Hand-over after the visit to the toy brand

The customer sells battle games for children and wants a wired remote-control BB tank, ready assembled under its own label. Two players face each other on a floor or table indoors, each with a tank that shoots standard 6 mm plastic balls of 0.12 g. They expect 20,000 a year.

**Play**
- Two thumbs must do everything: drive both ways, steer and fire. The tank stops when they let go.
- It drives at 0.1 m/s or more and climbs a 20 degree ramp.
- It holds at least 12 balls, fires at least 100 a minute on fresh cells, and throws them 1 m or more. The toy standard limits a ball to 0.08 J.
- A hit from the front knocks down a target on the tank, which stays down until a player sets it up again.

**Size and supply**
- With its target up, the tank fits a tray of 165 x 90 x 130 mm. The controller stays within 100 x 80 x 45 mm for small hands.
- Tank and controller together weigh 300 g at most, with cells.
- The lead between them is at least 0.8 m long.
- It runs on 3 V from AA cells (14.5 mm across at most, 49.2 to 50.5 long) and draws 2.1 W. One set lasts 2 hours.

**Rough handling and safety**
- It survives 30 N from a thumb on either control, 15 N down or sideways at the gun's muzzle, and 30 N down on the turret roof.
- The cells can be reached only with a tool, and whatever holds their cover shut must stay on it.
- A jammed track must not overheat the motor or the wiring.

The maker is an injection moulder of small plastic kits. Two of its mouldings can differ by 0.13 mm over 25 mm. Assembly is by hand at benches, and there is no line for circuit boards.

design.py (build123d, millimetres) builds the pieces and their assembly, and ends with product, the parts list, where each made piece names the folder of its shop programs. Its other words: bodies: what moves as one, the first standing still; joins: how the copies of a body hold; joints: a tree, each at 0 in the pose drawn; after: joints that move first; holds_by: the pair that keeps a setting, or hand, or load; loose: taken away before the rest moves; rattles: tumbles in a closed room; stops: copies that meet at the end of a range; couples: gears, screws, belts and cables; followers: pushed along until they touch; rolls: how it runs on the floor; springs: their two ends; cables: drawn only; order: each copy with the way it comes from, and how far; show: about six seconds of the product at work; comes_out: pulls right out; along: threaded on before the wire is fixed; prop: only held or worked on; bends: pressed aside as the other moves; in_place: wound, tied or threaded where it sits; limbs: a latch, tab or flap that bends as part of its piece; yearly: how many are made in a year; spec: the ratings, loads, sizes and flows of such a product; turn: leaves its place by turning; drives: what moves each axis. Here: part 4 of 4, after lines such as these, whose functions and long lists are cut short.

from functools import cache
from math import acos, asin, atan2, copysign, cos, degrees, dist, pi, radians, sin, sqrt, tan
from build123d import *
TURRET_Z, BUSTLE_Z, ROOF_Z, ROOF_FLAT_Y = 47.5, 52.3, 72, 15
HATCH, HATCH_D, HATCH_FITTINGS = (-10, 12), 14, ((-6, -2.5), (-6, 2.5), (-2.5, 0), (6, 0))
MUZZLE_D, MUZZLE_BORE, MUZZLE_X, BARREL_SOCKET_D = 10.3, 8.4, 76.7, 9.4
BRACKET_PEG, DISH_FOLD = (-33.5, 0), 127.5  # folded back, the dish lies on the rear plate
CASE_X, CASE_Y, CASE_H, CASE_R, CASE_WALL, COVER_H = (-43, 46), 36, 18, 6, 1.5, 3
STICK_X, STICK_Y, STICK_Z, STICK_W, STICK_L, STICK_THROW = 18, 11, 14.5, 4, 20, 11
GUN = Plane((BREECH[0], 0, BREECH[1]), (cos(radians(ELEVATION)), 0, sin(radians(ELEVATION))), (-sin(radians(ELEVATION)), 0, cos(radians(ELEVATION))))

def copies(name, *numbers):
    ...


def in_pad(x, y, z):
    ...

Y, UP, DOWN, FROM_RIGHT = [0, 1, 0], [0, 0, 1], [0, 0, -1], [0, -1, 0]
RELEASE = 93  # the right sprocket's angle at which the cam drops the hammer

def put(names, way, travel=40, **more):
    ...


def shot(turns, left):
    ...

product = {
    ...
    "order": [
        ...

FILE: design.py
        {"group": "minus contact", "steps": [{"put": ["Cell contact-4"]}, put("Cell spring-2", Y, 10)]},
        {"group": "controller", "steps": [
            {"put": ["Controller case-1"]},
            put(["Insert-1", "Bus bar-1", "Cell contact-3", *copies("Stick spring", 1, 2, 3, 4)], UP),
            put("@link", UP),
            put("@minus contact", UP),
            put(copies("Switch leaf", 1, 2, 3, 4), UP),
            put("Bus bar-2", UP),
            put(copies("Screw", *range(7, 13)), UP),
            put(copies("Stick", 1, 2), UP),
            {"put": ["Cable tie-2"], "in_place": "tied"},
            put("Controller cover-1", UP),
            put(copies("Screw", *range(13, 17)), UP),
            put(copies("Cell", 1, 2), UP),
            put("Retaining washer-1", UP),  # the screw threads through it, and then stays in the lid
            {"put": ["Battery lid-1"], "turn": {"at": list(in_pad(0, 0, CASE_H + COVER_H - CASE_WALL)), "axis": FROM_RIGHT, "angle": 8}, "path": [[3, 0, 0.4], [0, 0, 30]]},
            put("Lid screw-1", UP)]},
        put("@controller", UP),
    ],
    "show": [
        {"move": {"right stick": STICK_THROW, "left stick": STICK_THROW}, "seconds": 0.3},
        *shot(0, RELEASE),
        {"move": {"right stick": 0, "left stick": -STICK_THROW}, "seconds": 0.3},
        {"move": {"left track": 180}, "seconds": 0.6, "steady": True},
        {"move": {"right stick": STICK_THROW, "left stick": STICK_THROW}, "seconds": 0.3},
        *shot(1, 280),
        {"move": {"right stick": 0, "left stick": 0}, "seconds": 0.3},
        {"move": {"dish": -DISH_FOLD}, "seconds": 0.4},  # a hit fells it
        {"move": {"dish": -DISH_FOLD}, "seconds": 0.3},
        {"move": {"dish": 0}, "seconds": 0.7},
    ],
    "spec": {"grams": 245, "volts": 3, "watts": 2.1, "run_hours": 2, "loads": [
        {"joint": "right stick", "newtons": 30},
        *[{"on": "Barrel-1", "newtons": 15, "way": way, "at": list(GUN.from_local_coords((MUZZLE_X - 1, 0, 0)))} for way in (DOWN, Y)],
        {"on": "Turret shell-1", "newtons": 30, "way": DOWN, "at": [*HATCH, ROOF_Z]}]},
}
